Hi, we need our own 400G optical transceiver for data-centre switches: a hot-pluggable module that turns the switch's eight electrical lanes into four optical lanes and back, over up to 500 m of single-mode fibre. Customers fill whole racks with them. A technician swaps them by hand, without tools, while the switch runs, and there's no finger room above, below or beside a module. Ports can sit without a cable for months, and the optics must stay clean. Plan for 100,000 a year.

It goes into the standard QSFP-DD Type 2 cage. The body is 18.35 x 8.5 mm, each within 0.1, with 58.3 mm inside the cage. The cage's stop meets the module 10.1 mm from its inner end, and the cage's two side flaps hold it 29.6 mm in front of that stop. The host connector takes a 16.4 x 1.0 mm card edge with 76 contacts, reaching 8.4 mm past the stop. The host's heat sink rides on one broad side and needs a flat at least 13 mm wide. Outside the cage the neighbours leave 20 mm of width and 13.5 mm of height. The cable is a standard MPO-12 (IEC 61754-7), whose spring pushes with up to 11.8 N.

Supply is 3.3 V and 12 W at most, the case runs from 0 to 70 °C, and the only air is about 2.5 m/s past the front. It has to pass the usual radio emission limits. People push with up to 90 N and pull with up to 50 N; once latched it must hold 90 N. Working the release with the module in your hand should take less than 12 N, and it should return by itself. Keep the whole thing under 145 mm and 80 g. Everything mechanical, so without board, chips and optics, should cost under 8 dollars a module.

---

Sizes are in mm. x runs from the optical port (0) to the inner end (93.3), z upward with the label side up. The heat sink's side faces down, at z 3.4.

**What the cage, the cable and the hand ask for**

- Heat: signal processor (DSP) 6.5 W, its converter 0.9 W, optical engine 3.1 W. That is 10.5 W, and about 11.3 W with the small parts (estimate).
- Forces: 90 N on the card at insertion, 50 N on the grip, 90 N on the latch, 11.8 N on the ferrule.
- The cage fixes the body, so the free room is the nose in front of x = 35 and the inside.

**Getting 10.5 W to one flat face**

1. *The hot parts face the sink.* With the DSP on the far side of the board, its heat would cross 1 mm of laminate. At 0.3 W/mK over 11 x 11 that is 27 K/W, or about 180 K without thermal vias. So DSP, converter and optics carrier all hang under the board.
2. *Pedestals and soft pads.* A pad reaching from the DSP to the plain floor would be 2.45 thick and cost 27 K. A cast pedestal cuts the gap to 1.15: 0.00115 / (6 x 0.0001) x 6.5 = 12.5 K. The 1.5 sheet is squeezed by 23%, which leaves room for tolerance both ways.
3. *The optics sit in a bay in the board.* A molybdenum-copper carrier, 14 x 10 x 1, is glued under the bay and holds laser, lenses and photonic chip. Their heat bypasses the laminate, and the chip's top lies 0.25 below the board's face, so the signal wires span only 0.65.
4. *Fins on the nose.* The aisle air reaches only this part. The base has channels 1.4 deep, reduced to 1.0 over the port, where the full depth would leave a floor of 0.3. The cover's are 0.8 deep.

**Two shells for 8 dollars**

5. *Die-cast zinc, nickel-plated.* Milled aluminium would be lighter, but at even four minutes a shell, 100,000 modules need 13,000 machine hours a year. Zinc fills fins of 0.6 and casts pedestals, bosses and grooves in one shot. The 80 g limit allows it as long as the shells are hollow. Only the sink face is skimmed, because it must be flat.
6. *Seam at z 9.9, six M1.6 screws.* Nearly everything then drops into the base from above. Four conductive silicone strips, squeezed from 0.5 to 0.4, help to close the seam against radio leakage.

**Letting go where no finger fits**

7. *A straight pull.* A hinged bail long enough to ring the 12.4 x 7.7 cable plug, say 12, would swing 12 into the row below. A slider needs only room in front.
8. *One strip for both sides.* The slider is 301 spring steel, 0.3 thick: two arms in side grooves, joined by a bridge under the nose so that both flaps release together. It moves 1.7. Its tips rise at 40° to round crests, flush with the body, which wedge the flaps outward. A crest gives about 0.2 under the flap (estimate), so a 0.6 x 0.4 lead on the shoulder's edge lifts the flap the rest of the way.
9. *The shells hold the module, not the slider.* Each flap bears on a cast shoulder, 0.6 deep between the arm's outer face and the edge's lead, and 3.7 high net of the tip's notch: 45 / (0.6 x 3.7) = 20 MPa.
10. *Shoulder position.* I put the shoulders at x 63.7, well behind the middle screws, which leaves 7.1 for the arm's dip. This is 19.5 in front of the stop, not the 29.6 that the cage wants. It is the design's main fault; see the check.
11. *Springs and stops.* Two springs of 1.5 N/mm, preloaded by 1.8, give 2.7 N each at rest and 5.3 N pulled. A lug on each arm ends the stroke in the cover. At 25 N on a 1.1 lever, its 0.3 x 1.8 section sees 170 MPa.
12. *The grip.* A TPU loop is moulded over the slider and keyed through four 2 mm holes: 50 N / 12.6 mm² = 4 MPa. Its legs stand 14 apart or more, so the cable plug fits between them. The soft grip has to bend down by about 3 while a plug goes in or out.

**An optical port that stays square**

13. *A separate moulded receptacle.* Each catch must spring 0.52 over the plug's ridge. With 0.8 thickness and 9.4 length the strain is 1.5 x 0.8 x 0.52 / 9.4² = 0.7%. Glass-filled PBT takes that; cast into the zinc shells, the catch would see some 600 MPa and yield. One moulding also holds both the catches and the ferrule's seat.
14. *The plug's push goes into the base.* It passes through ferrule, pin keeper and a rigid backing clip into a cast wall. The clip's crush ribs take up the slack.
15. *Fibre slack.* The eight fibres bow aside by 1.3 over 18, which gives (π x 1.3)² / (4 x 18) = 0.23 of slack.
16. *A rubber dust plug* closes the port when no cable is fitted.

**The card**

17. *A ten-layer board, 1.0 thick.* Its edge ends 8.4 past the stop. For hot swapping, ground contacts are to mate first, then supply, then signals. The model has only the board's outline; layers and contacts aren't in it yet. At insertion the card's shoulders bear on the base's end wall: 45 N / (1.8 x 1.0) = 25 MPa a side, once the wall's 2° of draft has bedded in. Crush beads on the base's ledges press the board against ribs in the cover.

**Making**

- Base: zinc casting with a slide on each flank; sink face skimmed, bosses drilled and tapped, nickel.
- Cover: zinc casting parted at the seam, screw holes cored, nickel.
- Slider: progressive die; one thickness, inner bend radius 1.2, laid at 45° to the grain.
- Pull tab: TPU, insert-moulded on the slider.
- Receptacle and backing clip: injection-moulded PBT-GF30 V0.
- Dust plug: EPDM, compression-moulded.
- Pin keeper and optics cover: stamped 304 strip.
- Return springs: coiled stainless wire.
- Pads and label: die-cut sheet. Gaskets: extruded strip cut to length.
- Bought: screws, ferrule, guide pins, fibre array, carrier, chips, converter, laser, lenses, isolator.

**Assembly**

1. Solder DSP and converter; glue on the carrier; build up, wire and align the optics; glue on the optics cover.
2. Push the pins through the ferrule, drop on the keeper, fit the receptacle.
3. Hook the slider's bridge under the base's nose and swing the arms down into their grooves.
4. Lay pads and gaskets in the base.
5. Lower board and port together, since the fibres join them; push in the backing clip.
6. Drop in the springs, close the cover, drive six screws.
7. Program and test; add label and dust plug.

**Check against the brief**

- Latching in the standard cage and holding 90 N: **missed**. The flaps would lie on the flat of the arms; the module goes home and links, but only friction holds it. The shoulders must move to 29.6 before the stop, with the dip cut to 4.7 to clear the middle screws and the arms' guide ears moved off its slope, before any die is cut.
- Body 18.35 x 8.5, 58.3 inside the cage: met nominally; castings to be gauged.
- Stop, and card 16.4 x 1.0 reaching 8.4 past it: met. The 76 contacts aren't in the model yet; three supply lands are planned 0.74 wide instead of the standard's 0.54, because they also feed the edge row; this stays open until they are narrowed or the connector's maker accepts them. The lanes also need filled vias between the two contact rows, which the board maker must confirm.
- Flat for the sink: met as far as the stop, 15.7 at its narrowest, beside the keyway.
- Outside the cage: width met, 18.5 of 20. Height is 13.4 of 13.5 nominally, but the slider's 0.1 of play uses up the rest; the cover's fins must come down by the castings' tolerance.
- Length: met, 127.5, or 129.2 with the tab pulled. Mass: about 60 g estimated, to be weighed.
- Release under 12 N: 10.5 N from the springs, with friction on top; to be tested, as is the return.
- 90 N push: met on the nose, as the card's shoulders take 25 MPa and FR4 bears over 200; the soft tab buckles and can't be pushed. 50 N pull: stresses are low, but the stretch of the TPU is to be tested.
- 12 W, case temperature, 500 m reach and emissions: to be tested.
- MPO-12 port: agreement with IEC 61754-7 isn't shown; the mating sizes must be compared with its drawings and gauged. Its hold under 11.8 N at 70 °C is to be tested.
- Swap by hand: the tab needs no tools and no room beside the module, but it can free the flaps only once the shoulders are moved.
- Clean optics: to be tested; the plug covers the mouth, but nothing is hermetic.
- 8 dollars: not costed; parts, tooling share and assembly must be added up from quotes before release. Casting, stamping and the moulded-on grip serve it.

design.py (build123d, millimetres) builds the pieces and their assembly, and ends with product, the parts list, where each made piece names the folder of its shop programs. Its other words: bodies: what moves as one, the first standing still; joins: how the copies of a body hold; joints: a tree, each at 0 in the pose drawn; holds_by: the pair that keeps a setting, or hand, or load; flexible: thin and springy; stops: copies that meet at the end of a range; springs: their two ends; cables: drawn only; order: each copy with the way it comes from, and how far; show: about six seconds of the product at work; stands: false if it is held, hung or bolted down; mounted: what a wall, door or bench holds; comes_out: pulls right out; part_of: the larger machine; yearly: how many are made in a year; spec: the ratings, loads, sizes and flows of such a product; turn: leaves its place by turning; tools: tool points with their payload.

FILE: design.py
"""400G QSFP-DD DR4 optical transceiver, lying label up; x runs from the optical port to the card edge."""
from math import cos, radians, sin, tan

from build123d import *


# QSFP-DD Type 2 outline
HALF, FACE, HEIGHT = 18.35 / 2, 3.4, 8.5  # half width, level of the thermal face, body height
BACK = FACE + HEIGHT  # label face
SEAM = BACK - 2
STEP, RAMP, NOSE, TIP = 7.5, 29, 35, 93.3
STOP = TIP - 10.1  # QSFP-DD stop face
REAR = STOP - 3.2  # end wall, clear of the QSFP-DD connector's mouth 2.9 before the stop
LATCH = TIP - 29.6
SHOULDER_LEAD = (0.6, 0.4)  # takes the cage's lifted flap over from the slider's crest, which gives under it
SNOUT = 7.35  # half width between the cheeks of the tab
CORNER = (1.2, 0.5)  # lead-in on the rear corners
DRAFT = 2

# Fins
FIN_GAPS, FIN_RIM = 11, 0.7
FIN_T = 0.6  # under the crest; the least that zinc fills
BASE_FIN, BASE_ROOT, BASE_CREST_R = 0.4, 1.8, 0.2
BASE_PITCH = (2 * HALF - FIN_T) / FIN_GAPS
PORT_ROOT, PORT_SLOPE = 1.4, (14, 16)  # the base's channels are shallower over the port
COVER_FIN, COVER_ROOT, COVER_PITCH = 13.4, 12.6, 1.6
SCREW_LAND = (4, 4.1)  # length, and inner edge

# Lips over the card
LIP, LIP_THIN, LIP_STEP, LIP_LEAD = 5.9, 5.6, 87, (2.1, 0.8)
RECESS = (-5.3, 8.4)
RECESS_DEPTH, RECESS_LEAD = 1.4, (2.3, 0.2)
KEYWAY, KEYWAY_START = (6.5, 8.4), 65.6
LIP_HOLES, LIP_HOLE = ((-8.4, -6), (4.5, 7.5)), 2
RIM_NOTCH = (1.8, 0.6)
RIM_LEAD = (1, 0.4)  # finds the cage's mouth on the keyway's side
SHIELD_END, SHIELD_HALF, SHIELD = 86.5, 7.7, 0.65
LABEL_X, LABEL, LABEL_T, LABEL_R = 63.5, (26.8, 16), 0.05, 0.6

# Screws, M1.6 with small countersunk heads
THREAD, PITCH, TAP_DRILL, CLEAR_HOLE, HEAD, BOSS = 1.6, 0.35, 1.25, 1.7, 2.4, 1.6
BODY_SCREW, NOSE_SCREW = 5, 7
MID_SCREW_X, REAR_SCREW_X, NOSE_SCREW_X, NOSE_SCREW_Y = 46.7, REAR - BOSS, 15, 7.15
SCREW_Y = 7.3
BODY_SCREWS = [(x, s * SCREW_Y) for x in (MID_SCREW_X, REAR_SCREW_X) for s in (-1, 1)]
NOSE_SCREWS = [(NOSE_SCREW_X, s * NOSE_SCREW_Y) for s in (-1, 1)]
TAPS = [(BODY_SCREWS, 3.6, 4.15), (NOSE_SCREWS, 4.1, 4.8)]  # places, thread depth, drill depth

# Slider
STRIP, PLAY, STROKE = 0.3, 0.1, 1.7
BEND_R = 4 * STRIP  # as spring strip needs
GROOVE = (4.4, 10.8)
ARM = (GROOVE[0] + PLAY, GROOVE[1] - PLAY)
BRIDGE, BRIDGE_HALF, CHEEK, CHEEK_Y = (0.2, 7.3), 6.8, (0.7, 6.7), 8.3
KEY_HOLE, KEY_HOLES = 2, [(3.7, 3.5), (3.7, 8)]  # the tab flows through them
RUN_Y = HALF - STRIP / 2
JOG_X, JOG_ANGLE, DIP_X, DIP, DIP_ANGLE = 13.2, 35, LATCH - 7.1, 1, 18
ARM_END, CAM_NOTCH, CAM_Z = LATCH - 0.4, 2.3, (6.4, 8.9)
CAM_ANGLE, CURL_ANGLE, CURL = 40, 20, 1.15  # the stroke brings the crest 0.4 before the shoulder, under the tip of the cage's flap
CAM_RISE = DIP + (BEND_R + STRIP / 2) * (cos(radians(CAM_ANGLE - CURL_ANGLE) / 2) / cos(radians(CAM_ANGLE + CURL_ANGLE) / 2) - 1)  # the round crest lies flush with the body
CREST = (ARM_END + CAM_RISE / tan(radians(CAM_ANGLE)), RUN_Y - DIP + CAM_RISE)
LUG, LUG_TOP = (10.6, 12.4), 11.8  # ends the stroke in the cover and takes the pull edge on
EAR, EAR_TOP = (LATCH - 2.6, LATCH - 1.4), 11.2  # keeps the arm's end in its groove
WINDOW_X, WINDOW_Z, TONGUE_X, TONGUE_Z, TONGUE_Y = (22.6, 26.7), (6.4, 9.6), 24.2, (7, 9), 6.2
ARM_PATH = [(CHEEK[0], CHEEK_Y), (JOG_X, CHEEK_Y), (JOG_X + (RUN_Y - CHEEK_Y) / tan(radians(JOG_ANGLE)), RUN_Y),
            (DIP_X, RUN_Y), (DIP_X + DIP / tan(radians(DIP_ANGLE)), RUN_Y - DIP), (ARM_END, RUN_Y - DIP),
            CREST, (CREST[0] + CURL * cos(radians(CURL_ANGLE)), CREST[1] - CURL * sin(radians(CURL_ANGLE)))]

# Return springs
SPRING_D, SPRING_WIRE, SPRING_COILS, SPRING_FREE, SPRING_X, SPRING_Y = 1.8, 0.3, 14, 9.1, 16.6, 7  # 2.7 N each at rest, 5.3 pulled
SPRING_Z, SPRING_FITTED = TONGUE_Z[0] + SPRING_D / 2 - PLAY, TONGUE_X - STRIP - SPRING_X

# Pull tab
TAB_FRONT, TAB_REAR, TAB_HALF, TAB_T, TAB_DRAFT = -34.2, STEP - PLAY, 9.25, 2.8, 0.6
TAB_WAVE = [(0, STRIP), (-14.5, 1.1), (-19.7, 2.6), (-24.4, 2), (TAB_FRONT, 3.2)]  # underside of the loop
TAB_WAVE_R, TAB_CORNER, TAB_ROOT_R, TAB_EDGE = 7, 2, 2.2, 0.25
GRIP_X, GRIP_LENGTH, GRIP_HALF, GRIP_DEPTH = -25, 6.9, 7, 0.5
RIB, RIB_PITCH, EJECTOR_D, EJECTOR_Y, GATE_MARK = (0.6, 8.8, 0.25), 1.9, 2.2, 5.7, 1.8

# MPO-12 port to IEC 61754-7, with an MT ferrule
PORT_Z, CATCH_X = 7, 2.2
FERRULE_X = CATCH_X + 8.3
SLEEVE_H, SLEEVE_DEPTH, GUIDE, KEY, FUNNEL = 7.8, 5, (9.7, 5.1), (2.6, 0.9), (1.3, 0.6, 1.3)  # funnel: length, and what it gathers across and in height
PORT_FACE, PORT, PORT_LENGTH, PORT_EAR, PORT_DRAFT, PORT_R = 0.15, (12.8, 9.7), 13.3, (1.5, 14.3, 5), 0.6, 0.3
CATCH_GAP, CATCH_H, CATCH_SLOT, CATCH_T, CATCH_TIP, CATCH_ROOT = 8.5, 2.4, 3.4, 0.8, 0.4, 11.3
MT, MT_FLANGE, MT_BOOT, PIN_D, PIN_PITCH, PIN_OUT, PIN_NECK = (6, 6.4, 2.5), (2, 7, 3), (1.2, 3, 1.2), 0.7, 4.6, 2.3, 0.4
SOCKET, SOCKET_PLAY = (8.4, 5), 0.05  # the receptacle's sleeve round the ferrule; its end is the square seat for the flange
SHOULDER_X = FERRULE_X + MT[0]
KEEPER_X, KEEPER_T, KEEPER_R = SHOULDER_X + MT_FLANGE[0], 0.2, 0.15
CLIP, CLIP_SLOT, CLIP_LEAD, CLIP_RIB = (1.4, 8.6, 8.8), 5.6, (1.5, 0.5), (0.5, 0.1)  # a rigid wedge with two crush ribs
CRUSH = 0.03  # what crush ribs and beads give at assembly
WALL_X = KEEPER_X + KEEPER_T + CLIP[0] + CLIP_RIB[1] - CRUSH  # at the foot of the wall behind the clip

# Dust plug
PLUG_FLANGE = (2.15, 14, 8.4)
PLUG_NECK, PLUG_HEAD, PLUG_STEM, PLUG_RIB = (8.3, 8, 2.6), (2.2, 10.6, 5.8), 7.2, (2.4, 3.6)

# Rooms in the shells
FLOOR, NOSE_FLOOR, CEILING, NOSE_CEILING = 4.4, 2.6, 11.1, 11.9
ROOM_X, ROOM_HALF, NOSE_HALF, CROSS_WALL, FIBRE_GAP = 25.2, 6.95, 5.1, 1.2, (3.6, 2.5)
LEDGES, LEDGE, BEAD = (34, 42, 52, 59), (2, 6.1), 0.3  # two pairs beside each large pad; a bead on each clamps the board against the cover
BOSS_R, BOSS_FIT = 0.6, 0.06  # the bosses are flat-sided keys for the board's notches; their draft takes 0.04 of the fit
BOSS_RELIEF = 0.15  # more play for the routed notches, along and across; the end wall still places the mated card
BOSS_Y = SCREW_Y - BOSS + BOSS_RELIEF / 2
GASKETS, GASKET, GASKET_SEAT = (26, 58.2), (18, 0.6, 0.5), 0.4  # narrow enough for the wall behind the arm's dip
GASKET_Y = ROOM_HALF + 0.5

# Board with the QSFP-DD card edge
BOARD_T, BOARD_Z, BOARD_X, CARD_HALF, BEVEL = 1, BACK - 2.25, 32, 16.4 / 2, 0.3
QSFP_EDGE = STOP + 2.5  # where a plain QSFP card ends; the inner row of fingers keeps its place from it
CARD_EDGE = QSFP_EDGE + 5.9  # QSFP-DD
CHIP_SIDE = BOARD_Z - BOARD_T
BOARD_SEAT = CHIP_SIDE - PLAY
BAY_END, BAY_HALF = 44.7, 3.6
DSP_X, DSP, CONVERTER_X, CONVERTER = 55, (11, 11, 1.8), 67.2, (6.25, 6.25, 2.4)
CARRIER_X, CARRIER, CARRIER_R = 40.8, (14, 10, 1), 0.8
PAD, SMALL_PAD, PAD_R, PAD_SQUEEZED = (10, 10, 1.5), (6, 6, 1.5), 0.5, 1.15
COOLED = [(DSP_X, DSP, PAD), (CARRIER_X, CARRIER, PAD), (CONVERTER_X, CONVERTER, SMALL_PAD)]  # each has a pad and a pedestal
PIC, ARRAY, BEAM_Y, BEAM_Z = (4.5, 6.6, 0.75), (2.5, 3.2, 1.5), 2.5, CHIP_SIDE + 0.7
PIC_END, PIC_TOP = BAY_END - 0.05, CHIP_SIDE + PIC[2]
PIC_X = PIC_END - PIC[0]
DIE_X, DIE, DIE_YS = PIC_END - 1.3, (1.6, 1.3, 0.3), (0.75, 2.25)  # drivers and amplifiers
LASER_X, LASER_MOUNT, LASER_DIE = 35.2, (1.8, 1.4, 0.6), (1, 0.3, 0.15)
ISOLATOR_X, ISOLATOR, LENS, LENS_R, LENS_FOCUS = 38, (0.9, 1, 1.2), (0.5, 1, 1.3), 0.4, 0.6
LENSES = (LASER_X + LASER_MOUNT[0] / 2 + LENS_FOCUS, PIC_X - LENS_FOCUS)  # one has the laser's facet in its focus, the other the chip's edge
HOOD_X, HOOD, HOOD_T = 39.5, (14, 10.8, 1.25), 0.2
FIBRE_BOW = 1.3  # 0.25 of slack, at R 11 in fibre that is rated for R 5
BOND_X, BOND_Y, BOND_INSET = BAY_END + 0.5, BAY_HALF + 0.5, 0.1
LANE_BONDS = [(BOND_X, (k - 12) * 0.25) for k in range(25)]  # eight pairs, with a ground on both sides of each
SIDE_BONDS = [(PIC_X + 1 + 0.6 * k, s * BOND_Y) for s in (-1, 1) for k in range(5)]  # supply and control
LASER_BONDS = [(LASER_X + s * 0.5, BOND_Y) for s in (-1, 1)]


def block(xs, ys, zs, draft=0, r=0):
    """A block over xs and ys from the first z to the second, widening by draft on its way."""
    with BuildPart() as part:
        with BuildSketch(Plane.XY.offset(zs[0])) as plan:
            with Locations((sum(xs) / 2, sum(ys) / 2)):
                Rectangle(abs(xs[1] - xs[0]), abs(ys[1] - ys[0]))
            if r:
                fillet(plan.vertices(), r)
        extrude(amount=zs[1] - zs[0], taper=-draft)
    return part.part


def prism(points, plane, start, end):
    """An outline on a plane, drawn out along its normal from start to end."""
    with BuildPart() as part:
        with BuildSketch(plane.offset(start)):
            Polygon(*points, align=None)
        extrude(amount=end - start, dir=plane.z_dir)
    return part.part


def about(middle, size):
    return middle - size / 2, middle + size / 2


def both(half):
    return -half, half


def pair(shape):
    """A shape and its mirror image on the other side of the module."""
    return [shape, shape.mirror(Plane.XZ)]


def pocket(xs, half, zs):
    """A cored room in a shell, from its floor to the seam, drafted and rounded."""
    with BuildPart() as room:
        add(block(xs, both(half), zs, DRAFT, 0.6))
        fillet(room.faces().filter_by(Axis.Z).sort_by_distance((sum(xs) / 2, 0, zs[0]))[0].edges(), 0.35)
    return room.part


def fin_gaps(root, tip, pitch):
    """The gaps between the nose's fins; the outer two begin behind the tab."""
    width = pitch - FIN_T - 2 * abs(tip - root) * tan(radians(DRAFT))
    with BuildPart() as gaps:
        with Locations([(0, (k - FIN_GAPS // 2) * pitch) for k in range(FIN_GAPS)]):
            add(block((-1, NOSE), both(width / 2), (root, 2 * tip - root), DRAFT))
        add(pair(block((-2, STEP + FIN_RIM), (SNOUT - FIN_RIM, HALF), (-2, COVER_FIN + 2))), mode=Mode.SUBTRACT)
    return gaps.part


def arm_groove():
    """Room for one arm over its stroke; its rear end is the latch shoulder."""
    back = STRIP / 2 + PLAY
    floor = [(x + PLAY, y - back) for x, y in ARM_PATH[:3]] + [(x - STROKE - PLAY, y - back) for x, y in ARM_PATH[3:5]]
    shoulder = [(LATCH, floor[-1][1]), (LATCH, HALF - SHOULDER_LEAD[1]), (LATCH + SHOULDER_LEAD[0], HALF), (LATCH + SHOULDER_LEAD[0], HALF + 1)]
    return prism([*floor, *shoulder, (floor[0][0], HALF + 1)], Plane.XY, *GROOVE)


def base_blank(stock=0):
    """The base's side view over its full width; stock lies on the thermal face for the skim."""
    face = [(NOSE + 0.5, FACE), (NOSE + 1.5, FACE - stock)] if stock else []
    side = [(0, BASE_FIN), (RAMP, BASE_FIN), (NOSE, FACE), *face, (TIP, FACE - stock), (TIP, LIP_THIN), (LIP_STEP + 1.2, LIP_THIN),
            (LIP_STEP, LIP), (REAR + (SEAM - LIP) * tan(radians(DRAFT)), LIP), (REAR, SEAM), (PORT_FACE, SEAM)]
    return prism(side, Plane.XZ, -HALF, HALF)


def base_flank():
    """What is taken from one side of the base."""
    with BuildPart() as flank:
        add(prism([(-1, SNOUT), (STEP, SNOUT), (STEP, HALF + 1), (-1, HALF + 1)], Plane.XY, 0, SEAM + 1))
        add(arm_groove())
        add(block((LATCH - 1, LATCH + CAM_NOTCH), (RUN_Y - DIP - STRIP / 2 - PLAY, HALF + 1), (CAM_Z[0] - PLAY, CAM_Z[1] + PLAY)))
        # The tongue's slot is open to the seam, so that the slider swings in from above; its front end clears the tongue's bend
        front, inner = TONGUE_X - STRIP - STROKE - 2 * PLAY, SPRING_Y + SPRING_D / 2
        slot = [(front, inner), (TONGUE_X, inner), (TONGUE_X, HALF), (front - BEND_R, HALF)]
        add(prism(slot, Plane.XY, TONGUE_Z[0] - 0.15, SEAM + 1))
        add(prism([(REAR - CORNER[0], HALF), (REAR + CORNER[0], HALF - 2 * CORNER[1]), (REAR + CORNER[0], HALF)], Plane.XY, LIP, SEAM + 1))
    return flank.part


def base_casting(stock=0):
    top, rear_wall = SEAM + 0.1, REAR - CROSS_WALL
    with BuildPart() as base:
        add(base_blank(stock))
        # Rooms before and behind the wall that backs the ferrule, and for the board
        for xs, half, floor in [((PORT_LENGTH - 1, WALL_X), NOSE_HALF, NOSE_FLOOR),
                                ((WALL_X + CROSS_WALL + 0.2, ROOM_X + 1), NOSE_HALF, FLOOR),
                                ((ROOM_X, rear_wall - 0.2), ROOM_HALF, FLOOR)]:
            add(pocket(xs, half, (floor, top)), mode=Mode.SUBTRACT)
        # Seats for the receptacle and its ears, and gaps for the fibres and the card
        for xs, half, floor in [((-1, PORT_LENGTH + 0.1), PORT[0] / 2 + 0.05, PORT_Z - PORT[1] / 2 - 0.05),
                                ((PORT_LENGTH - PORT_EAR[0], PORT_LENGTH + 0.05), PORT_EAR[1] / 2 + 0.05, PORT_Z - PORT_EAR[2] / 2 - 0.1),
                                ((WALL_X - 1, WALL_X + CROSS_WALL + 1), FIBRE_GAP[0] / 2, PORT_Z - FIBRE_GAP[1] / 2),
                                ((rear_wall - 1, REAR + 1), BOSS_Y + BOSS_R, BOARD_SEAT)]:
            add(block(xs, both(half), (floor, top), DRAFT, 0.2), mode=Mode.SUBTRACT)
        add(pair(block((SPRING_X, TONGUE_X), about(SPRING_Y, SPRING_D + 0.1), (SPRING_Z - SPRING_D / 2 - 0.05, top), DRAFT)), mode=Mode.SUBTRACT)
        for x in GASKETS:
            add(pair(block((x - 0.1, x + GASKET[0] + 0.1), (ROOM_HALF, GASKET_Y + GASKET[1] / 2 + 0.15), (SEAM - GASKET_SEAT, top))), mode=Mode.SUBTRACT)
        # Bosses, board ledges, chip pedestals and the metal over the keyway
        for x in (MID_SCREW_X, REAR_SCREW_X):
            add(pair(block((x - BOSS + BOSS_RELIEF, x + BOSS), (BOSS_Y, HALF - 0.7), (SEAM, FLOOR), DRAFT, BOSS_R)))
        for x in LEDGES:
            add(pair(block(about(x, LEDGE[0]), (LEDGE[1], ROOM_HALF + 0.6), (BOARD_SEAT, FLOOR), DRAFT, 0.4)))
            with Locations([(x, y, BOARD_SEAT) for y in both((LEDGE[1] + ROOM_HALF) / 2)]):
                Cone(BEAD, BEAD - PLAY, PLAY + CRUSH, align=(Align.CENTER, Align.CENTER, Align.MIN))
        for x, part, pad in COOLED:
            add(block(about(x, pad[0] + 0.6), both(pad[1] / 2 + 0.3), (CHIP_SIDE - part[2] - PAD_SQUEEZED, FLOOR), DRAFT, 0.5))
        add(block((KEYWAY_START - 0.8, rear_wall), (KEYWAY[0] - 0.8, KEYWAY[1]), (LIP, FLOOR), DRAFT, 0.4))
        # The snout's edges clear the folds of the slider's bridge
        add(pair(prism([(SNOUT - 0.4, BASE_FIN), (SNOUT, BASE_FIN), (SNOUT, BASE_FIN + 0.15)], Plane.YZ, -1, STEP)), mode=Mode.SUBTRACT)
        add(pair(base_flank()), mode=Mode.SUBTRACT)
        roof = prism([(-2, PORT_ROOT), *zip(PORT_SLOPE, (PORT_ROOT, BASE_ROOT)), (-2, BASE_ROOT)], Plane.XZ, *both(HALF))
        add(fin_gaps(BASE_ROOT, BASE_FIN, BASE_PITCH) - roof, mode=Mode.SUBTRACT)
        crests = base.edges().filter_by(Axis.Y, reverse=True).filter_by_position(Axis.Y, *both(HALF - FIN_T / 2))
        fillet([e for e in crests if e.center().X > PORT_LENGTH and e.center().Z < PORT_ROOT - 0.1], BASE_CREST_R)
        # Stop recess, keyway, windows and lead-ins of the long lip
        deep = FACE + RECESS_DEPTH
        add(prism([(STOP, 0), (STOP, deep), (TIP - RECESS_LEAD[0], deep), (TIP, deep + RECESS_LEAD[1]), (TIP, 0)], Plane.XZ, -RECESS[1], -RECESS[0]), mode=Mode.SUBTRACT)
        add(block((KEYWAY_START, STOP + 1), KEYWAY, (deep, FACE - 1), 0, 0.4), mode=Mode.SUBTRACT)
        add(block((STOP, STOP + RIM_NOTCH[0]), (KEYWAY[1], HALF), (0, FACE + RIM_NOTCH[1])), mode=Mode.SUBTRACT)
        for ys in LIP_HOLES:
            add(block((STOP, STOP + LIP_HOLE), ys, (0, LIP), 0, 0.3), mode=Mode.SUBTRACT)
        for s, (length, depth) in ((-1, LIP_LEAD), (1, RIM_LEAD)):
            add(prism([(TIP - length, s * HALF), (TIP, s * (HALF - depth)), (TIP, s * HALF)], Plane.XY, 0, LIP), mode=Mode.SUBTRACT)
    return base.part


def make_base():
    with BuildPart() as base:
        add(base_casting())
        for places, thread, drilled in TAPS:
            with Locations([(x, y, SEAM) for x, y in places]):
                Hole(THREAD / 2, thread)
                Hole(TAP_DRILL / 2, drilled)
    return base.part


def cover_blank():
    """The cover's outside, drafted from the seam."""
    plan = [(PORT_FACE, SNOUT), (STEP, SNOUT), (STEP, HALF), (REAR - CORNER[0], HALF), (REAR, HALF - CORNER[1]), (REAR, SHIELD_HALF), (SHIELD_END, SHIELD_HALF)]
    with BuildPart() as blank:
        with BuildSketch(Plane.XY.offset(SEAM)):
            Polygon(*[(x, -y) for x, y in plan], *plan[::-1], align=None)
        extrude(amount=COVER_FIN - SEAM, taper=1)
        add(prism([(RAMP, COVER_FIN), (NOSE, BACK), (TIP, BACK), (TIP, COVER_FIN)], Plane.XZ, *both(HALF + 1)), mode=Mode.SUBTRACT)
    return blank.part

def make_cover():
    low, rear_wall = SEAM - 0.1, REAR - CROSS_WALL
    with BuildPart() as cover:
        add(cover_blank())
        add(block((REAR, TIP), both(HALF), (low, BACK - SHIELD)), mode=Mode.SUBTRACT)
        # Rooms, pockets for the slider's lugs and ears, bosses, and the ribs over fibres, springs and board
        for xs, half, ceiling in [((-1, PORT_LENGTH + 0.4), PORT[0] / 2 + 0.25, NOSE_CEILING),
                                  ((PORT_LENGTH - 1, WALL_X + 0.35), NOSE_HALF, NOSE_FLOOR + CLIP[2] + 0.1),
                                  ((WALL_X + CROSS_WALL + 0.2, ROOM_X + 1), NOSE_HALF, CEILING),
                                  ((ROOM_X, rear_wall), ROOM_HALF + 0.1, CEILING)]:
            add(pocket(xs, half, (ceiling, low)), mode=Mode.SUBTRACT)
        for xs, y, top in (((LUG[0] - STROKE, LUG[1] + 0.2), CHEEK_Y, LUG_TOP), ((EAR[0] - STROKE - 0.2, EAR[1] + 0.2), RUN_Y - DIP, EAR_TOP)):
            add(pair(block(xs, (y - STRIP / 2 - PLAY, y + STRIP / 2 + PLAY / 2), (top + PLAY, low), DRAFT)), mode=Mode.SUBTRACT)
            add(pair(prism([(y, GROOVE[1]), (y + 0.5, GROOVE[1]), (y, GROOVE[1] + 0.3)], Plane.YZ, *xs)), mode=Mode.SUBTRACT)
        with BuildPart(mode=Mode.PRIVATE) as bosses:
            with Locations([(x, y, SEAM) for x, y in BODY_SCREWS]):
                Cone(BOSS, BOSS + 0.05, CEILING - SEAM, align=(Align.CENTER, Align.CENTER, Align.MIN))
            add(block((0, REAR - 0.3), both(HALF - 0.7), (0, BACK)), mode=Mode.INTERSECT)
        add(bosses.part)
        add(block((WALL_X + 0.5, WALL_X + CROSS_WALL + 0.05), both(FIBRE_GAP[0] / 2), (PORT_Z + FIBRE_GAP[1] / 2, SEAM), DRAFT))
        add(pair(block((SPRING_X + 0.4, TONGUE_X - STRIP - STROKE - 0.3), about(SPRING_Y, 1.2), (SPRING_Z + SPRING_D / 2 + 0.15, SEAM), DRAFT)))
        add(block((rear_wall + 0.05, REAR), both(SCREW_Y - BOSS - 0.2), (BOARD_Z, SEAM)))
        for x in LEDGES:
            add(pair(block(about(x, LEDGE[0]), (LEDGE[1], ROOM_HALF + 0.1), (BOARD_Z, CEILING + 0.1), DRAFT)))
        add(pair(arm_groove()), mode=Mode.SUBTRACT)
        lands = pair(block(about(NOSE_SCREW_X, SCREW_LAND[0]), (SCREW_LAND[1], HALF), (BACK, COVER_FIN + 2)))
        add(fin_gaps(COVER_ROOT, COVER_FIN, COVER_PITCH) - lands, mode=Mode.SUBTRACT)
        add(block(about(LABEL_X, LABEL[0] + 0.2), both(LABEL[1] / 2 + 0.1), (BACK - LABEL_T, BACK), 0, LABEL_R + 0.1), mode=Mode.SUBTRACT)
        with Locations([(x, y, BACK) for x, y in BODY_SCREWS] + [(x, y, COVER_FIN) for x, y in NOSE_SCREWS]):
            CounterSinkHole(CLEAR_HOLE / 2, HEAD / 2, COVER_FIN - SEAM, 90)
    return cover.part


def strip(path, plane, start, end, t=STRIP, r=BEND_R):
    """Sheet of thickness t bent along a middle line on a plane."""
    with BuildPart() as part:
        with BuildSketch(plane.offset(start)):
            with BuildLine():
                FilletPolyline(*path, radius=r + t / 2)
            trace(line_width=t)
        extrude(amount=end - start, dir=plane.z_dir)
    return part.part


def make_slider():
    end = ARM_PATH[-1][0] + 1
    outline = [(CHEEK[1], ARM[0]), (ARM_END, ARM[0]), (ARM_END, CAM_Z[0]), (end, CAM_Z[0]), (end, CAM_Z[1]), (ARM_END, CAM_Z[1]),
               (ARM_END, ARM[1]), (EAR[1], ARM[1]), (EAR[1], EAR_TOP), (EAR[0], EAR_TOP), (EAR[0], ARM[1]),
               (LUG[1], ARM[1]), (LUG[1], LUG_TOP), (LUG[0], LUG_TOP), (LUG[0], ARM[1]), (CHEEK[1], ARM[1])]
    with BuildPart() as arm:
        add(strip(ARM_PATH, Plane.XY, 0, LUG_TOP))
        add(prism(outline, Plane.XZ, -HALF - 1, 0), mode=Mode.INTERSECT)
        add(block(WINDOW_X, (0, HALF + 1), WINDOW_Z), mode=Mode.SUBTRACT)
        add(strip([(WINDOW_X[0], RUN_Y), (TONGUE_X - STRIP / 2, RUN_Y), (TONGUE_X - STRIP / 2, TONGUE_Y)], Plane.XY, *TONGUE_Z))
    with BuildPart() as slider:
        add(strip([(-CHEEK_Y, ARM[1]), (-CHEEK_Y, STRIP / 2), (CHEEK_Y, STRIP / 2), (CHEEK_Y, ARM[1])], Plane.YZ, *CHEEK))
        add(block(BRIDGE, both(BRIDGE_HALF), (0, STRIP)))
        add(pair(arm.part))
        with BuildSketch(Plane.XZ):
            with Locations(KEY_HOLES):
                Circle(KEY_HOLE / 2)
        extrude(amount=HALF, both=True, mode=Mode.SUBTRACT)
    return slider.part


def tab_wave(rise):
    """The loop's underside, raised by rise, from the cheeks to past the grip."""
    (x0, z0), (x1, z1) = TAB_WAVE[-2:]
    points = [*TAB_WAVE[:-1], (2 * x1 - x0, 2 * z1 - z0)]
    with BuildLine() as wave:
        FilletPolyline(*[(x, z + rise) for x, z in points], radius=TAB_WAVE_R)
    return wave.line


def tab_moulding():
    (x0, z0), (x1, z1) = TAB_WAVE[-2:]
    slope = Vector(x0 - x1, 0, z0 - z1).normalized()
    lean = tan(radians(TAB_DRAFT)) * (COVER_FIN - STRIP - TAB_T)
    with BuildPart() as tab:
        with BuildSketch(Plane.XY.offset(STRIP)) as plan:
            side = [(TAB_FRONT, TAB_HALF), (TAB_REAR, TAB_HALF), (TAB_REAR, SNOUT + PLAY), (-TAB_ROOT_R, SNOUT + PLAY), (GRIP_X, GRIP_HALF)]
            Polygon(*side[::-1], *[(x, -y) for x, y in side], align=None)
            fillet(plan.vertices().group_by(Axis.X)[0], TAB_CORNER)
            fillet(plan.vertices().filter_by_position(Axis.X, GRIP_X - 0.1, GRIP_X + 0.1), 0.5)
        extrude(amount=COVER_FIN - STRIP, dir=(0, 0, 1), taper=TAB_DRAFT)
        with BuildSketch(Plane.XZ) as view:
            with BuildLine():
                add([tab_wave(0), tab_wave(TAB_T)])
                Line((2 * x1 - x0, 2 * z1 - z0), (2 * x1 - x0, 2 * z1 - z0 + TAB_T))
                Polyline((0, STRIP), (STEP, STRIP), (STEP, COVER_FIN), (lean, COVER_FIN), (0, STRIP + TAB_T))
            make_face()
            fillet(view.vertices().sort_by_distance((0, STRIP + TAB_T, 0))[0], TAB_ROOT_R)
        extrude(amount=TAB_HALF + 1, both=True, mode=Mode.INTERSECT)
        fillet(tab.edges().group_by(Axis.Z)[-1], TAB_EDGE)
        # A ribbed hollow on each face of the grip
        under = z0 + (GRIP_X - x0) * slope.Z / slope.X
        for z, way in ((under + TAB_T - GRIP_DEPTH, 1), (under + GRIP_DEPTH, -1)):
            floor = Plane((GRIP_X, 0, z), x_dir=slope, z_dir=slope.cross(Vector(0, way, 0)))
            with BuildSketch(floor):
                RectangleRounded(2 * GRIP_LENGTH, 2 * GRIP_HALF - 0.4, 1.2)
            extrude(amount=1, taper=-20, mode=Mode.SUBTRACT)
            with BuildSketch(floor):
                with Locations((-GRIP_LENGTH / 2, 0)):
                    with GridLocations(RIB_PITCH, 0, 3, 1):
                        Rectangle(*RIB[:2])
            extrude(amount=RIB[2], taper=20)
            if way > 0:
                with BuildSketch(floor):
                    with Locations([(-GRIP_LENGTH / 2, y) for y in both(EJECTOR_Y)]):
                        Circle(EJECTOR_D / 2)
                extrude(amount=-0.1, mode=Mode.SUBTRACT)
        with BuildSketch(Plane.YZ.offset(TAB_FRONT)):
            with Locations((0, z1 + TAB_T)):
                SlotOverall(2 * GATE_MARK + 0.4, GATE_MARK, rotation=90)
        extrude(amount=0.15, mode=Mode.SUBTRACT)
    return tab.part


def make_pull_tab():
    with BuildPart() as tab:
        add(tab_moulding())
        add(make_slider(), mode=Mode.SUBTRACT)
    return tab.part


def make_return_spring():
    with BuildPart() as spring:
        with BuildSketch():
            Circle(SPRING_D / 2)
            Circle(SPRING_D / 2 - SPRING_WIRE, mode=Mode.SUBTRACT)
        extrude(amount=SPRING_FITTED)
    return spring.part


def frustum(xs, size, draft=0, z=0, r=0):
    """A bar along x with a section of size at the first x, widening by draft toward the second."""
    with BuildPart() as part:
        with BuildSketch(Plane.YZ.offset(xs[0])) as section:
            with Locations((0, z)):
                Rectangle(*size)
            if r:
                fillet(section.vertices(), r)
        extrude(amount=xs[1] - xs[0], taper=-draft)
    return part.part


def funnelled(size, z=0):
    """A passage of that section from the sleeve's room to the catches' root, with a funnel at its mouth."""
    with BuildPart() as passage:
        for x, wider, higher in ((SLEEVE_DEPTH - PORT_R, *FUNNEL[1:]), (SLEEVE_DEPTH, *FUNNEL[1:]), (SLEEVE_DEPTH + FUNNEL[0], 0, 0)):
            with BuildSketch(Plane.YZ.offset(x)):
                with Locations((0, z / 2 if higher else z)):
                    Rectangle(size[0] + 2 * wider, size[1] + 2 * higher)
        loft(ruled=True)
        add(frustum((CATCH_ROOT, SLEEVE_DEPTH), size, PORT_DRAFT, z, PORT_R))
    return passage.part


def catch_cores():
    """The rooms behind the catches' hooks, which run out through the receptacle's back."""
    reach, width = CATCH_X - (GUIDE[0] - CATCH_GAP) / 4, (GUIDE[0] - SOCKET[0]) / 2
    height = CATCH_H + 2 * reach * tan(radians(PORT_DRAFT))
    return pair(Pos(0, (GUIDE[0] - width) / 2) * frustum((reach, SHOULDER_X), (width, height), PORT_DRAFT))


def ferrule_bore():
    return frustum((CATCH_ROOT, SHOULDER_X), (MT[1] + SOCKET_PLAY, MT[2] + SOCKET_PLAY))


def make_mpo_receptacle():
    flange, inner, hook = PORT_LENGTH - PORT_EAR[0], GUIDE[0] / 2, CATCH_GAP / 2
    lean = tan(radians(PORT_DRAFT)) * (flange - CATCH_X)
    with BuildPart() as port:
        add(frustum((flange, PORT_FACE), PORT, -PORT_DRAFT))
        add(frustum((flange, PORT_LENGTH), PORT))
        add(frustum((flange, PORT_LENGTH), PORT_EAR[1:]))
        add(frustum((PORT_LENGTH, SHOULDER_X), SOCKET, -PORT_DRAFT))
        # Room for the plug's sleeve, and slots for the catches that leave the guide its four corner walls
        for depth, height in ((SLEEVE_DEPTH, SLEEVE_H), (CATCH_ROOT, CATCH_SLOT)):
            room = frustum((depth, 0), (PORT[0] + 1, height), PORT_DRAFT)
            add(room.fillet(PORT_R, room.edges().filter_by(Axis.Y).group_by(Axis.X)[-1]), mode=Mode.SUBTRACT)
        # The plug's guide, with its keyway toward the thermal face
        add([funnelled(GUIDE), funnelled((KEY[0], 2 * KEY[1]), -GUIDE[1] / 2), ferrule_bore(), *catch_cores()], mode=Mode.SUBTRACT)
        # Catches: a lead-in of 30 degrees, a back of 45 that the plug's sleeve locks, and a round root
        with BuildPart(mode=Mode.PRIVATE) as catch:
            rise, outer = inner - hook, inner + CATCH_T + lean
            with BuildSketch() as plan:
                Polygon((flange, inner + lean), (flange, outer + 0.5), (CATCH_ROOT, outer + 0.5), (CATCH_ROOT, outer + 0.02), (CATCH_TIP, inner + CATCH_T), (CATCH_TIP, inner),
                        (CATCH_TIP + rise / tan(radians(30)), hook), (CATCH_X - rise / 2, hook), (CATCH_X + rise / 2, inner), align=None)
                fillet(plan.vertices().sort_by_distance((CATCH_ROOT, outer, 0))[0], 0.4)
            extrude(amount=CATCH_H, both=True)
            add(frustum((0, flange), (PORT[0], CATCH_H), PORT_DRAFT), mode=Mode.INTERSECT)
        add(pair(catch.part))
    return port.part


def make_dust_plug():
    face = PORT_FACE - PLUG_FLANGE[0]
    neck_end = face - PLUG_NECK[0]
    ridge, waist, half = GUIDE[0] / 2 - 0.05, CATCH_GAP / 2, GUIDE[1] / 2
    with BuildPart() as plug:
        add(frustum((face, PORT_FACE), PLUG_FLANGE[1:]))
        add(frustum((neck_end - PLUG_HEAD[0], neck_end), PLUG_HEAD[1:]))
        fillet(plug.edges().filter_by(Axis.X), 0.6)
        fillet([e for f in plug.faces().filter_by(Axis.X) if f.center().X < -1 for e in f.edges()], 0.25)
        add(frustum((neck_end, face), PLUG_NECK[1:]))
        fillet(plug.faces().filter_by(Axis.X).sort_by_distance((face, 0, 0))[0].inner_wires()[0].edges(), 1)
        # The stem sits tight in the guide, its ridge behind the catches, its key in the keyway; ribs stop it in the funnel
        side = [(0, waist), (CATCH_X - 0.3, waist), (CATCH_X + 0.25, ridge), (PLUG_STEM - 0.5, ridge), (PLUG_STEM, waist)]
        add(prism([*[(x, -y) for x, y in side], *side[::-1]], Plane.XY, *both(half + 0.15)))
        add(block((0, PLUG_STEM), both(KEY[0] / 2), (-half - KEY[1], 0)))
        rib = [(0, half + FUNNEL[2]), (SLEEVE_DEPTH, half + FUNNEL[2]), (SLEEVE_DEPTH + FUNNEL[0], half)]
        add(pair(prism([*[(x, -z) for x, z in rib], *rib[::-1]], Plane.XZ, *PLUG_RIB)))
    return plug.part


def make_mt_ferrule():
    with BuildPart() as ferrule:
        x = 0
        for length, *size in (MT, MT_FLANGE, MT_BOOT):
            add(frustum((x, x + length), size))
            x += length
        with BuildSketch(Plane.YZ):
            with GridLocations(PIN_PITCH, 0, 2, 1):
                Circle(PIN_D / 2)
        extrude(amount=x, mode=Mode.SUBTRACT)
    return ferrule.part


def make_guide_pin():
    r, neck = PIN_D / 2, MT[0] + MT_FLANGE[0]
    with BuildPart() as pin:
        with BuildSketch():
            Polygon((-PIN_OUT, 0), (-PIN_OUT, r / 2), (0.4 - PIN_OUT, r), (neck, r), (neck, PIN_NECK / 2), (neck + KEEPER_T + 0.03, PIN_NECK / 2),
                    (neck + KEEPER_T + 0.03, r), (neck + 0.7, r), (neck + 0.7, 0), align=None)
        revolve(axis=Axis.X)
    return pin.part


def keeper_outline():
    """A comb that drops over the boot and into the necks of the pins."""
    w, h, slot, boot = MT_FLANGE[1] / 2, MT_FLANGE[2] / 2, PIN_NECK / 2 + 0.03, MT_BOOT[1] / 2 + 0.05
    side = [(w, h), (w, -h), (PIN_PITCH / 2 + slot, -h), (PIN_PITCH / 2 + slot, slot), (PIN_PITCH / 2 - slot, slot), (PIN_PITCH / 2 - slot, -h),
            (boot, -h), (boot, MT_BOOT[2] / 2 + 0.05)]
    return side[::-1] + [(-x, y) for x, y in side]


def make_pin_keeper():
    with BuildPart() as keeper:
        with BuildSketch() as comb:
            Polygon(*keeper_outline(), align=None)
            fillet(comb.vertices(), KEEPER_R)
        extrude(amount=KEEPER_T)
    return keeper.part


def make_backing_clip():
    t, w, h = CLIP
    lean = tan(radians(DRAFT))  # its back follows the draft of the base's wall
    with BuildPart() as clip:
        add(prism([(0, 0), (0, t), (h, t + h * lean), (h, 0)], Plane.YZ, *both(w / 2)))
        back, top = t + CLIP_RIB[1], SEAM - NOSE_FLOOR
        for s in (-1, 1):
            add(prism([(0, 0), (0, back), (top, back + top * lean), (top, 0)], Plane.YZ, *about(s * (w + CLIP_SLOT) / 4, CLIP_RIB[0])))
        with BuildSketch() as fork:
            Rectangle(w, h, align=(Align.CENTER, Align.MIN))
            Rectangle(CLIP_SLOT, PORT_Z - NOSE_FLOOR + MT_BOOT[2] / 2 + 0.1, align=(Align.CENTER, Align.MIN), mode=Mode.SUBTRACT)
            fillet(fork.vertices(), 0.5)
        extrude(amount=2 * t, mode=Mode.INTERSECT)
        add(prism([(0, t + CLIP_LEAD[1]), (0, t - CLIP_LEAD[1]), (2 * CLIP_LEAD[0], t + CLIP_LEAD[1])], Plane.YZ, *both(w)), mode=Mode.SUBTRACT)
        # A lip over the pin keeper
        add(block(both(MT_FLANGE[1] / 2), (PORT_Z - NOSE_FLOOR + MT_FLANGE[2] / 2 + 0.05, h - 1), (0, -0.7), 0, 0.4))
    return clip.part


def board_outline():
    """Corners with their radii: a bay in front for the optics, and notches. All four bosses key the board across, the rear two along."""
    neck, side = SCREW_Y - BOSS - BOSS_FIT, [(BAY_END, BAY_HALF, 0.5), (BOARD_X, BAY_HALF, 0.3), (BOARD_X, ROOM_HALF, 0.3)]
    for x, reach, half in ((MID_SCREW_X, BOSS + 0.2, ROOM_HALF), (REAR_SCREW_X, BOSS + BOSS_FIT, CARD_HALF)):
        side += [(x - reach, ROOM_HALF, 0), (x - reach, neck, 0.5), (x + reach, neck, 0.5), (x + reach, half, 0)]
    side.append((CARD_EDGE, CARD_HALF, 0))
    return [(x, -y, r) for x, y, r in side] + side[::-1]


def board_plan():
    with BuildSketch() as plan:
        Polygon(*[c[:2] for c in board_outline()], align=None)
        for x, y, r in board_outline():
            if r:
                fillet(plan.vertices().sort_by_distance((x, y, 0))[0], r)
    return plan.sketch


def make_board():
    with BuildPart() as board:
        extrude(board_plan(), amount=BOARD_T, dir=(0, 0, 1))
        chamfer(board.edges().filter_by(Axis.Y).group_by(Axis.X)[-1], BEVEL)
    return board.part


def slab(size, r=0):
    """A flat part that stands on its origin."""
    return block(both(size[0] / 2), both(size[1] / 2), (0, size[2]), 0, r)


def make_optics_carrier():
    return slab(CARRIER, CARRIER_R)


def make_thermal_pad():
    return slab(PAD, PAD_R)


def make_converter_pad():
    return slab(SMALL_PAD, PAD_R)


def make_label():
    return slab((*LABEL, LABEL_T), LABEL_R)


def make_seam_gasket():
    return slab(GASKET)


def make_optics_cover():
    length, y, z = HOOD[0], (HOOD[1] - HOOD_T) / 2, HOOD[2] - HOOD_T / 2
    return strip([(-y, 0), (-y, z), (y, z), (y, 0)], Plane.YZ, *both(length / 2), HOOD_T, HOOD_T)


def make_dsp():
    return slab(DSP, 0.3)


def make_converter():
    return slab(CONVERTER)


def make_driver():
    return slab(DIE)


def make_amplifier():
    return slab(DIE)


def make_photonic_chip():
    return slab(PIC)


def make_fibre_array():
    return slab(ARRAY)


def make_isolator():
    return slab(ISOLATOR)


def make_laser():
    with BuildPart() as laser:
        add(slab(LASER_MOUNT))
        with Locations(((LASER_MOUNT[0] - LASER_DIE[0]) / 2, 0, LASER_MOUNT[2])):
            add(slab(LASER_DIE))
    return laser.part


def make_lens():
    with BuildPart() as lens:
        add(slab(LENS))
        with Locations((0, 0, BEAM_Z - CHIP_SIDE)):
            Sphere(LENS_R, rotation=(0, 90, 0))
    return lens.part


def make_screw(length):
    with BuildPart() as screw:
        with BuildSketch(Plane.XZ):
            Polygon((0, 0), (HEAD / 2, 0), (THREAD / 2, (THREAD - HEAD) / 2), (THREAD / 2, -length), (0, -length), align=None)
        revolve(axis=Axis.Z)
        for plane in (Plane.XZ, Plane.YZ):
            add(prism([(-0.8, 0), (-0.25, -0.8), (0.25, -0.8), (0.8, 0)], plane, *both(0.17)), mode=Mode.SUBTRACT)
    return screw.part

if __name__ == "__main__":
    spring, pin, pad, gasket, lens = make_return_spring(), make_guide_pin(), make_thermal_pad(), make_seam_gasket(), make_lens()
    body_screw, nose_screw = make_screw(BODY_SCREW), make_screw(NOSE_SCREW)
    across = Plane.YZ.location
    assembly = Compound(children=[
        Location() * make_base(),  # Base-1
        Location() * make_cover(),  # Cover-1
        Location() * make_slider(),  # Slider-1
        Location() * make_pull_tab(),  # Pull tab-1
        *[Location((SPRING_X, y, SPRING_Z), (0, 90, 0)) * spring for y in both(SPRING_Y)],  # Return spring
        Location((0, 0, PORT_Z)) * make_mpo_receptacle(),  # MPO receptacle-1
        Location((0, 0, PORT_Z)) * make_dust_plug(),  # Dust plug-1
        Location((FERRULE_X, 0, PORT_Z)) * make_mt_ferrule(),  # MT ferrule-1
        *[Location((FERRULE_X, y, PORT_Z)) * pin for y in both(PIN_PITCH / 2)],  # Guide pin
        Location((KEEPER_X, 0, PORT_Z)) * across * make_pin_keeper(),  # Pin keeper-1
        Location((KEEPER_X + KEEPER_T, 0, NOSE_FLOOR)) * across * make_backing_clip(),  # Backing clip-1
        Location((0, 0, BOARD_Z), (180, 0, 0)) * make_board(),  # Board-1
        Location((DSP_X, 0, CHIP_SIDE - DSP[2])) * make_dsp(),  # DSP-1
        Location((CONVERTER_X, 0, CHIP_SIDE - CONVERTER[2])) * make_converter(),  # Converter-1
        Location((CARRIER_X, 0, CHIP_SIDE - CARRIER[2])) * make_optics_carrier(),  # Optics carrier-1
        Location((PIC_X + PIC[0] / 2, 0, CHIP_SIDE)) * make_photonic_chip(),
        *[Location((DIE_X, -y, PIC_TOP)) * make_driver() for y in DIE_YS],  # Driver
        *[Location((DIE_X, y, PIC_TOP)) * make_amplifier() for y in DIE_YS],  # Amplifier
        Location((PIC_X - ARRAY[0] / 2, 0, CHIP_SIDE)) * make_fibre_array(),  # Fibre array-1
        Location((LASER_X, BEAM_Y, CHIP_SIDE)) * make_laser(),  # Laser-1
        *[Location((x, BEAM_Y, CHIP_SIDE)) * lens for x in LENSES],  # Lens
        Location((ISOLATOR_X, BEAM_Y, CHIP_SIDE)) * make_isolator(),  # Isolator-1
        Location((HOOD_X, 0, BOARD_Z)) * make_optics_cover(),  # Optics cover-1
        *[Location((x, 0, CHIP_SIDE - part[2] - PAD[2])) * pad for x, part, _ in COOLED[:2]],  # Thermal pad
        Location((CONVERTER_X, 0, CHIP_SIDE - CONVERTER[2] - SMALL_PAD[2])) * make_converter_pad(),  # Converter pad-1
        *[Location((x + GASKET[0] / 2, y, SEAM - GASKET_SEAT)) * gasket for x in GASKETS for y in both(GASKET_Y)],  # Seam gasket
        *[Location((x, y, BACK), (0, 0, 20)) * body_screw for x, y in BODY_SCREWS],  # Body screw
        *[Location((x, y, COVER_FIN), (0, 0, 20)) * nose_screw for x, y in NOSE_SCREWS],  # Nose screw
        Location((LABEL_X, 0, BACK - LABEL_T)) * make_label(),  # Label-1
    ])


def screw(length):
    return {"bought": f"countersunk cross-recess screw M1.6 x {length}, head {HEAD}, stainless, with locking patch", "material": "stainless steel 304", "finish": "stainless steel",
            "threads": [{"male": True, "d": THREAD, "pitch": PITCH, "from": [0, 0, -0.6], "to": [0, 0, -length]}]}


def tapped():
    return [{"male": False, "d": THREAD, "pitch": PITCH, "from": [x, y, SEAM], "to": [x, y, SEAM - depth]} for places, depth, _ in TAPS for x, y in places]


def copies(name, count):
    return [f"{name}-{k + 1}" for k in range(count)]


def bond(a, x, y):
    """A gold wire in a low loop from a chip's pad to the board's."""
    return {"d": 0.025, "finish": "gold", "through": [["frame", list(a), [0, 0, 1]], ["frame", [x, y, BOARD_Z], [x - a[0], y - a[1], -0.2]]]}


def fibre(y):
    """From the ferrule's boot up to the array, bowed aside for slack."""
    start, end = KEEPER_X + MT_BOOT[0], PIC_X - ARRAY[0]
    middle = ["frame", [(start + end) / 2, y - FIBRE_BOW, (PORT_Z + BEAM_Z) / 2], [end - start, 0, 1.5 * (BEAM_Z - PORT_Z)]]
    return {"d": 0.25, "finish": "clear", "through": [["frame", [start, y, PORT_Z], [1, 0, 0]], middle, ["frame", [end, y, BEAM_Z], [1, 0, 0]]]}


UP, DOWN, FRONT = [0, 0, 1], [0, 0, -1], [-1, 0, 0]
OPTICS = ["Photonic chip-1", "Laser-1", "Isolator-1", *copies("Lens", 2), "Fibre array-1"]
DIES = copies("Driver", 2) + copies("Amplifier", 2)
SOFT = [*copies("Thermal pad", 2), "Converter pad-1", *copies("Seam gasket", 4)]
FIBRES = [(k - 5.5) * 0.25 for k in (0, 1, 2, 3, 8, 9, 10, 11)]  # four transmit, four receive

product = {
    "name": "400G QSFP-DD DR4 optical transceiver",
    "yearly": 100000,
    "pieces": {
        "Base": {"folder": "base", "material": "zinc", "finish": "satin silver nickel", "threads": tapped()},
        "Cover": {"folder": "cover", "material": "zinc", "finish": "satin silver nickel"},
        "Slider": {"folder": "slider", "material": "stainless spring steel 301", "finish": "stainless steel", "flexible": True},
        "Pull tab": {"folder": "pull_tab", "material": "TPU", "finish": "#f0e000 plastic"},
        "Return spring": {"folder": "return_spring", "material": "stainless steel 304", "finish": "stainless steel"},
        "MPO receptacle": {"folder": "receptacle", "material": "PBT-GF30 V0", "finish": "black plastic"},
        "Dust plug": {"folder": "dust_plug", "material": "rubber EPDM", "finish": "black rubber"},
        "Pin keeper": {"folder": "pin_keeper", "material": "stainless steel 304", "finish": "stainless steel"},
        "Backing clip": {"folder": "backing_clip", "material": "PBT-GF30 V0", "finish": "dark grey plastic"},
        "Board": {"folder": "board", "material": "FR4", "finish": "green"},
        "Optics cover": {"folder": "optics_cover", "material": "stainless steel 304", "finish": "stainless steel"},
        "Thermal pad": {"folder": "thermal_pad", "material": "silicone", "finish": "light blue rubber"},  # ceramic-filled, 6 W/mK
        "Converter pad": {"folder": "converter_pad", "material": "silicone", "finish": "light blue rubber"},  # the same sheet
        "Seam gasket": {"folder": "seam_gasket", "material": "silicone", "finish": "grey rubber"},  # nickel-graphite filled, with a conductive adhesive back
        "Label": {"folder": "label", "material": "PET", "finish": "white plastic"},
        "MT ferrule": {"bought": "MT ferrule, 12 fibres, single-mode, polished at 8 degrees, with boot", "material": "PPS-GF40", "finish": "black plastic", "grams": 0.2},
        "Guide pin": {"bought": "MT guide pin 0.7 x 11, grooved", "material": "stainless steel 420", "finish": "stainless steel", "grams": 0.03},
        "Fibre array": {"bought": "V-groove fibre array, 8 bend-insensitive single-mode fibres G.657.B3 (R 5)", "material": "glass", "finish": "clear", "grams": 0.04},
        "DSP": {"bought": "PAM4 DSP chip 8:4, BGA 11 x 11, 0.8 V 6.5 W", "finish": "black plastic", "grams": 0.6},
        "Converter": {"bought": "step-down converter module, BGA 6.25 x 6.25, 3.3 V to 0.8 V 12 A, loss 0.9 W", "finish": "black plastic", "grams": 0.3},
        "Optics carrier": {"bought": "molybdenum-copper heat spreader Mo80Cu20, 7 ppm/K, 14 x 10 x 1, lapped, nickel-gold plated",
                           "material": "molybdenum copper", "finish": "gold", "grams": 1.4},
        "Photonic chip": {"bought": "silicon photonic chip: 4 modulators with bias heaters and tap photodiodes, 4 photodiodes, laser monitor, 0.2 W",
                          "finish": "dark blue plastic", "grams": 0.05},
        "Driver": {"bought": "dual modulator driver chip with bias DACs and monitor ADC on I2C, flip-chip, 0.8 W", "finish": "dark grey plastic", "grams": 0.002},
        "Amplifier": {"bought": "dual transimpedance amplifier chip with signal-strength ADC on I2C, flip-chip, 0.45 W", "finish": "dark grey plastic", "grams": 0.002},
        "Laser": {"bought": "DFB laser diode 1310 nm on a ceramic mount, 1.6 V 0.4 W at 250 mA, 350 mA at most", "finish": "gold", "grams": 0.01},
        "Lens": {"bought": f"micro lens 1 x 1.3, focal length {LENS_FOCUS}", "material": "glass", "finish": "clear", "grams": 0.002},
        "Isolator": {"bought": "garnet optical isolator 1310 nm", "material": "glass", "finish": "dark grey plastic", "grams": 0.006},
        "Body screw": screw(BODY_SCREW),
        "Nose screw": screw(NOSE_SCREW),
    },
    "bodies": {"frame": ["Base-1"], "slider": ["Slider-1", "Pull tab-1"], "plug": ["Dust plug-1"]},
    "joins": [["Pull tab-1", "Slider-1", "overmould"], ["DSP-1", "Board-1", "solder"], ["Converter-1", "Board-1", "solder"],
              *[[die, "Photonic chip-1", "solder"] for die in DIES], ["Optics carrier-1", "Board-1", "glue"],
              *[[part, "Optics carrier-1", "glue"] for part in OPTICS], ["Fibre array-1", "Photonic chip-1", "glue"],
              ["Optics cover-1", "Board-1", "glue"], ["Label-1", "Cover-1", "glue"],
              *[[soft, "Base-1", "glue"] for soft in SOFT]],  # the pads by their own tack, the gaskets by their adhesive
    "joints": [{"name": "latch", "type": "slide", "on": "frame", "moves": "slider", "at": [TONGUE_X, 0, SPRING_Z], "axis": FRONT, "range": [0, STROKE]},
               {"name": "dust plug", "type": "slide", "on": "frame", "moves": "plug", "at": [0, 0, PORT_Z], "axis": FRONT, "range": [0, PLUG_STEM + 2],
                "comes_out": True, "holds_by": ["Dust plug-1", "MPO receptacle-1"]}],
    "stops": [{"joint": "latch", "at": at, "between": ["Slider-1", shell]} for at, shell in ((0, "Base-1"), (STROKE, "Cover-1"))],
    "springs": [{"copy": name, "from": ["frame", [SPRING_X, y, SPRING_Z]], "to": ["slider", [SPRING_X + SPRING_FITTED, y, SPRING_Z]]}
                for name, y in zip(copies("Return spring", 2), both(SPRING_Y))],
    "cables": [*[fibre(y) for y in FIBRES],
               *[bond((PIC_END - BOND_INSET, y, PIC_TOP), x, y) for x, y in LANE_BONDS],
               *[bond((x, (PIC[1] / 2 - BOND_INSET) * y / BOND_Y, PIC_TOP), x, y) for x, y in SIDE_BONDS],
               *[bond((x, BEAM_Y + 0.45, CHIP_SIDE + LASER_MOUNT[2]), x, y) for x, y in LASER_BONDS]],
    "order": [
        {"put": ["Base-1"]},
        {"group": "latch", "steps": [{"put": ["Slider-1"]}, {"put": ["Pull tab-1"], "from": FRONT, "travel": 10}]},  # the tab is moulded in place
        # The bridge hooks under the nose and the arms swing down; only their tips are sprung, by 1.1
        {"put": ["@latch"], "from": FRONT, "travel": 60, "turn": {"at": [BRIDGE[1], 0, STRIP], "axis": [0, -1, 0], "angle": 12}},
        {"put": SOFT, "from": UP, "travel": 10},
        {"group": "engine", "steps": [
            {"put": ["Board-1"]},
            {"put": ["DSP-1", "Converter-1", "Optics carrier-1"], "from": DOWN, "travel": 5},
            {"group": "chips", "steps": [{"put": OPTICS[:1]}, *[{"put": [die], "from": UP, "travel": 5} for die in DIES]]},
            *[{"put": [part], "from": UP, "travel": 5} for part in ["@chips", *OPTICS[1:], "Optics cover-1"]]]},
        {"put": ["@engine"], "from": UP, "travel": 12},
        {"group": "port", "steps": [
            {"put": ["MT ferrule-1"]},
            {"put": copies("Guide pin", 2), "from": [1, 0, 0], "travel": 12},
            {"put": ["Pin keeper-1"], "from": UP, "travel": 5},
            {"put": ["MPO receptacle-1"], "from": FRONT, "travel": 10}]},
        {"put": ["@port"], "from": UP, "travel": 12},  # goes in together with the engine, to which its fibres tie it
        {"put": ["Backing clip-1"], "from": UP, "travel": 12},
        {"put": copies("Return spring", 2), "from": UP, "travel": 6},
        {"put": ["Cover-1"], "from": UP, "travel": 10},
        {"put": copies("Body screw", 4) + copies("Nose screw", 2), "from": UP, "travel": 9},
        {"put": ["Label-1"], "from": UP, "travel": 5},
        {"put": ["Dust plug-1"], "from": FRONT, "travel": PLUG_STEM + 2}],
    "show": [{"move": {"dust plug": PLUG_STEM + 2}, "seconds": 1.5}, {"move": {"latch": STROKE}, "seconds": 1}, {"move": {"latch": 0}, "seconds": 0.5},
             {"move": {"latch": STROKE}, "seconds": 1}, {"move": {"latch": 0}, "seconds": 0.5}, {"move": {"dust plug": 0}, "seconds": 1.5}],
    "stands": False, "mounted": ["Base-1"], "part_of": "network switch",
    # No air passes through the module: its heat goes to the sink on the host's cage, and a little to the nose's fins
    "spec": {"size": [TIP - TAB_FRONT, 2 * TAB_HALF, COVER_FIN], "grams": 60, "volts": 3.3, "watts": 12,
             "mates": [["Base-1", "QSFP-DD module"], ["MPO receptacle-1", "MPO adapter"], ["MT ferrule-1", "MT ferrule"]],
             "swap": {"pull": FRONT, "grip": "Pull tab-1", "release": "latch", "tools": False},
             "work": [{"drive": "latch", "by": "finger", "out": "latch", "travel": STROKE}],
             "loads": [{"on": "Pull tab-1", "newtons": 50, "way": FRONT, "at": [GRIP_X - GRIP_LENGTH / 2, 0, 4]},  # extraction
                       {"on": "Board-1", "newtons": 90, "way": FRONT, "at": [CARD_EDGE, 0, BOARD_Z - BOARD_T / 2]},  # insertion
                       {"on": "MT ferrule-1", "newtons": 11.8, "way": [1, 0, 0], "at": [FERRULE_X, 0, PORT_Z]}]},  # the plug's spring
}
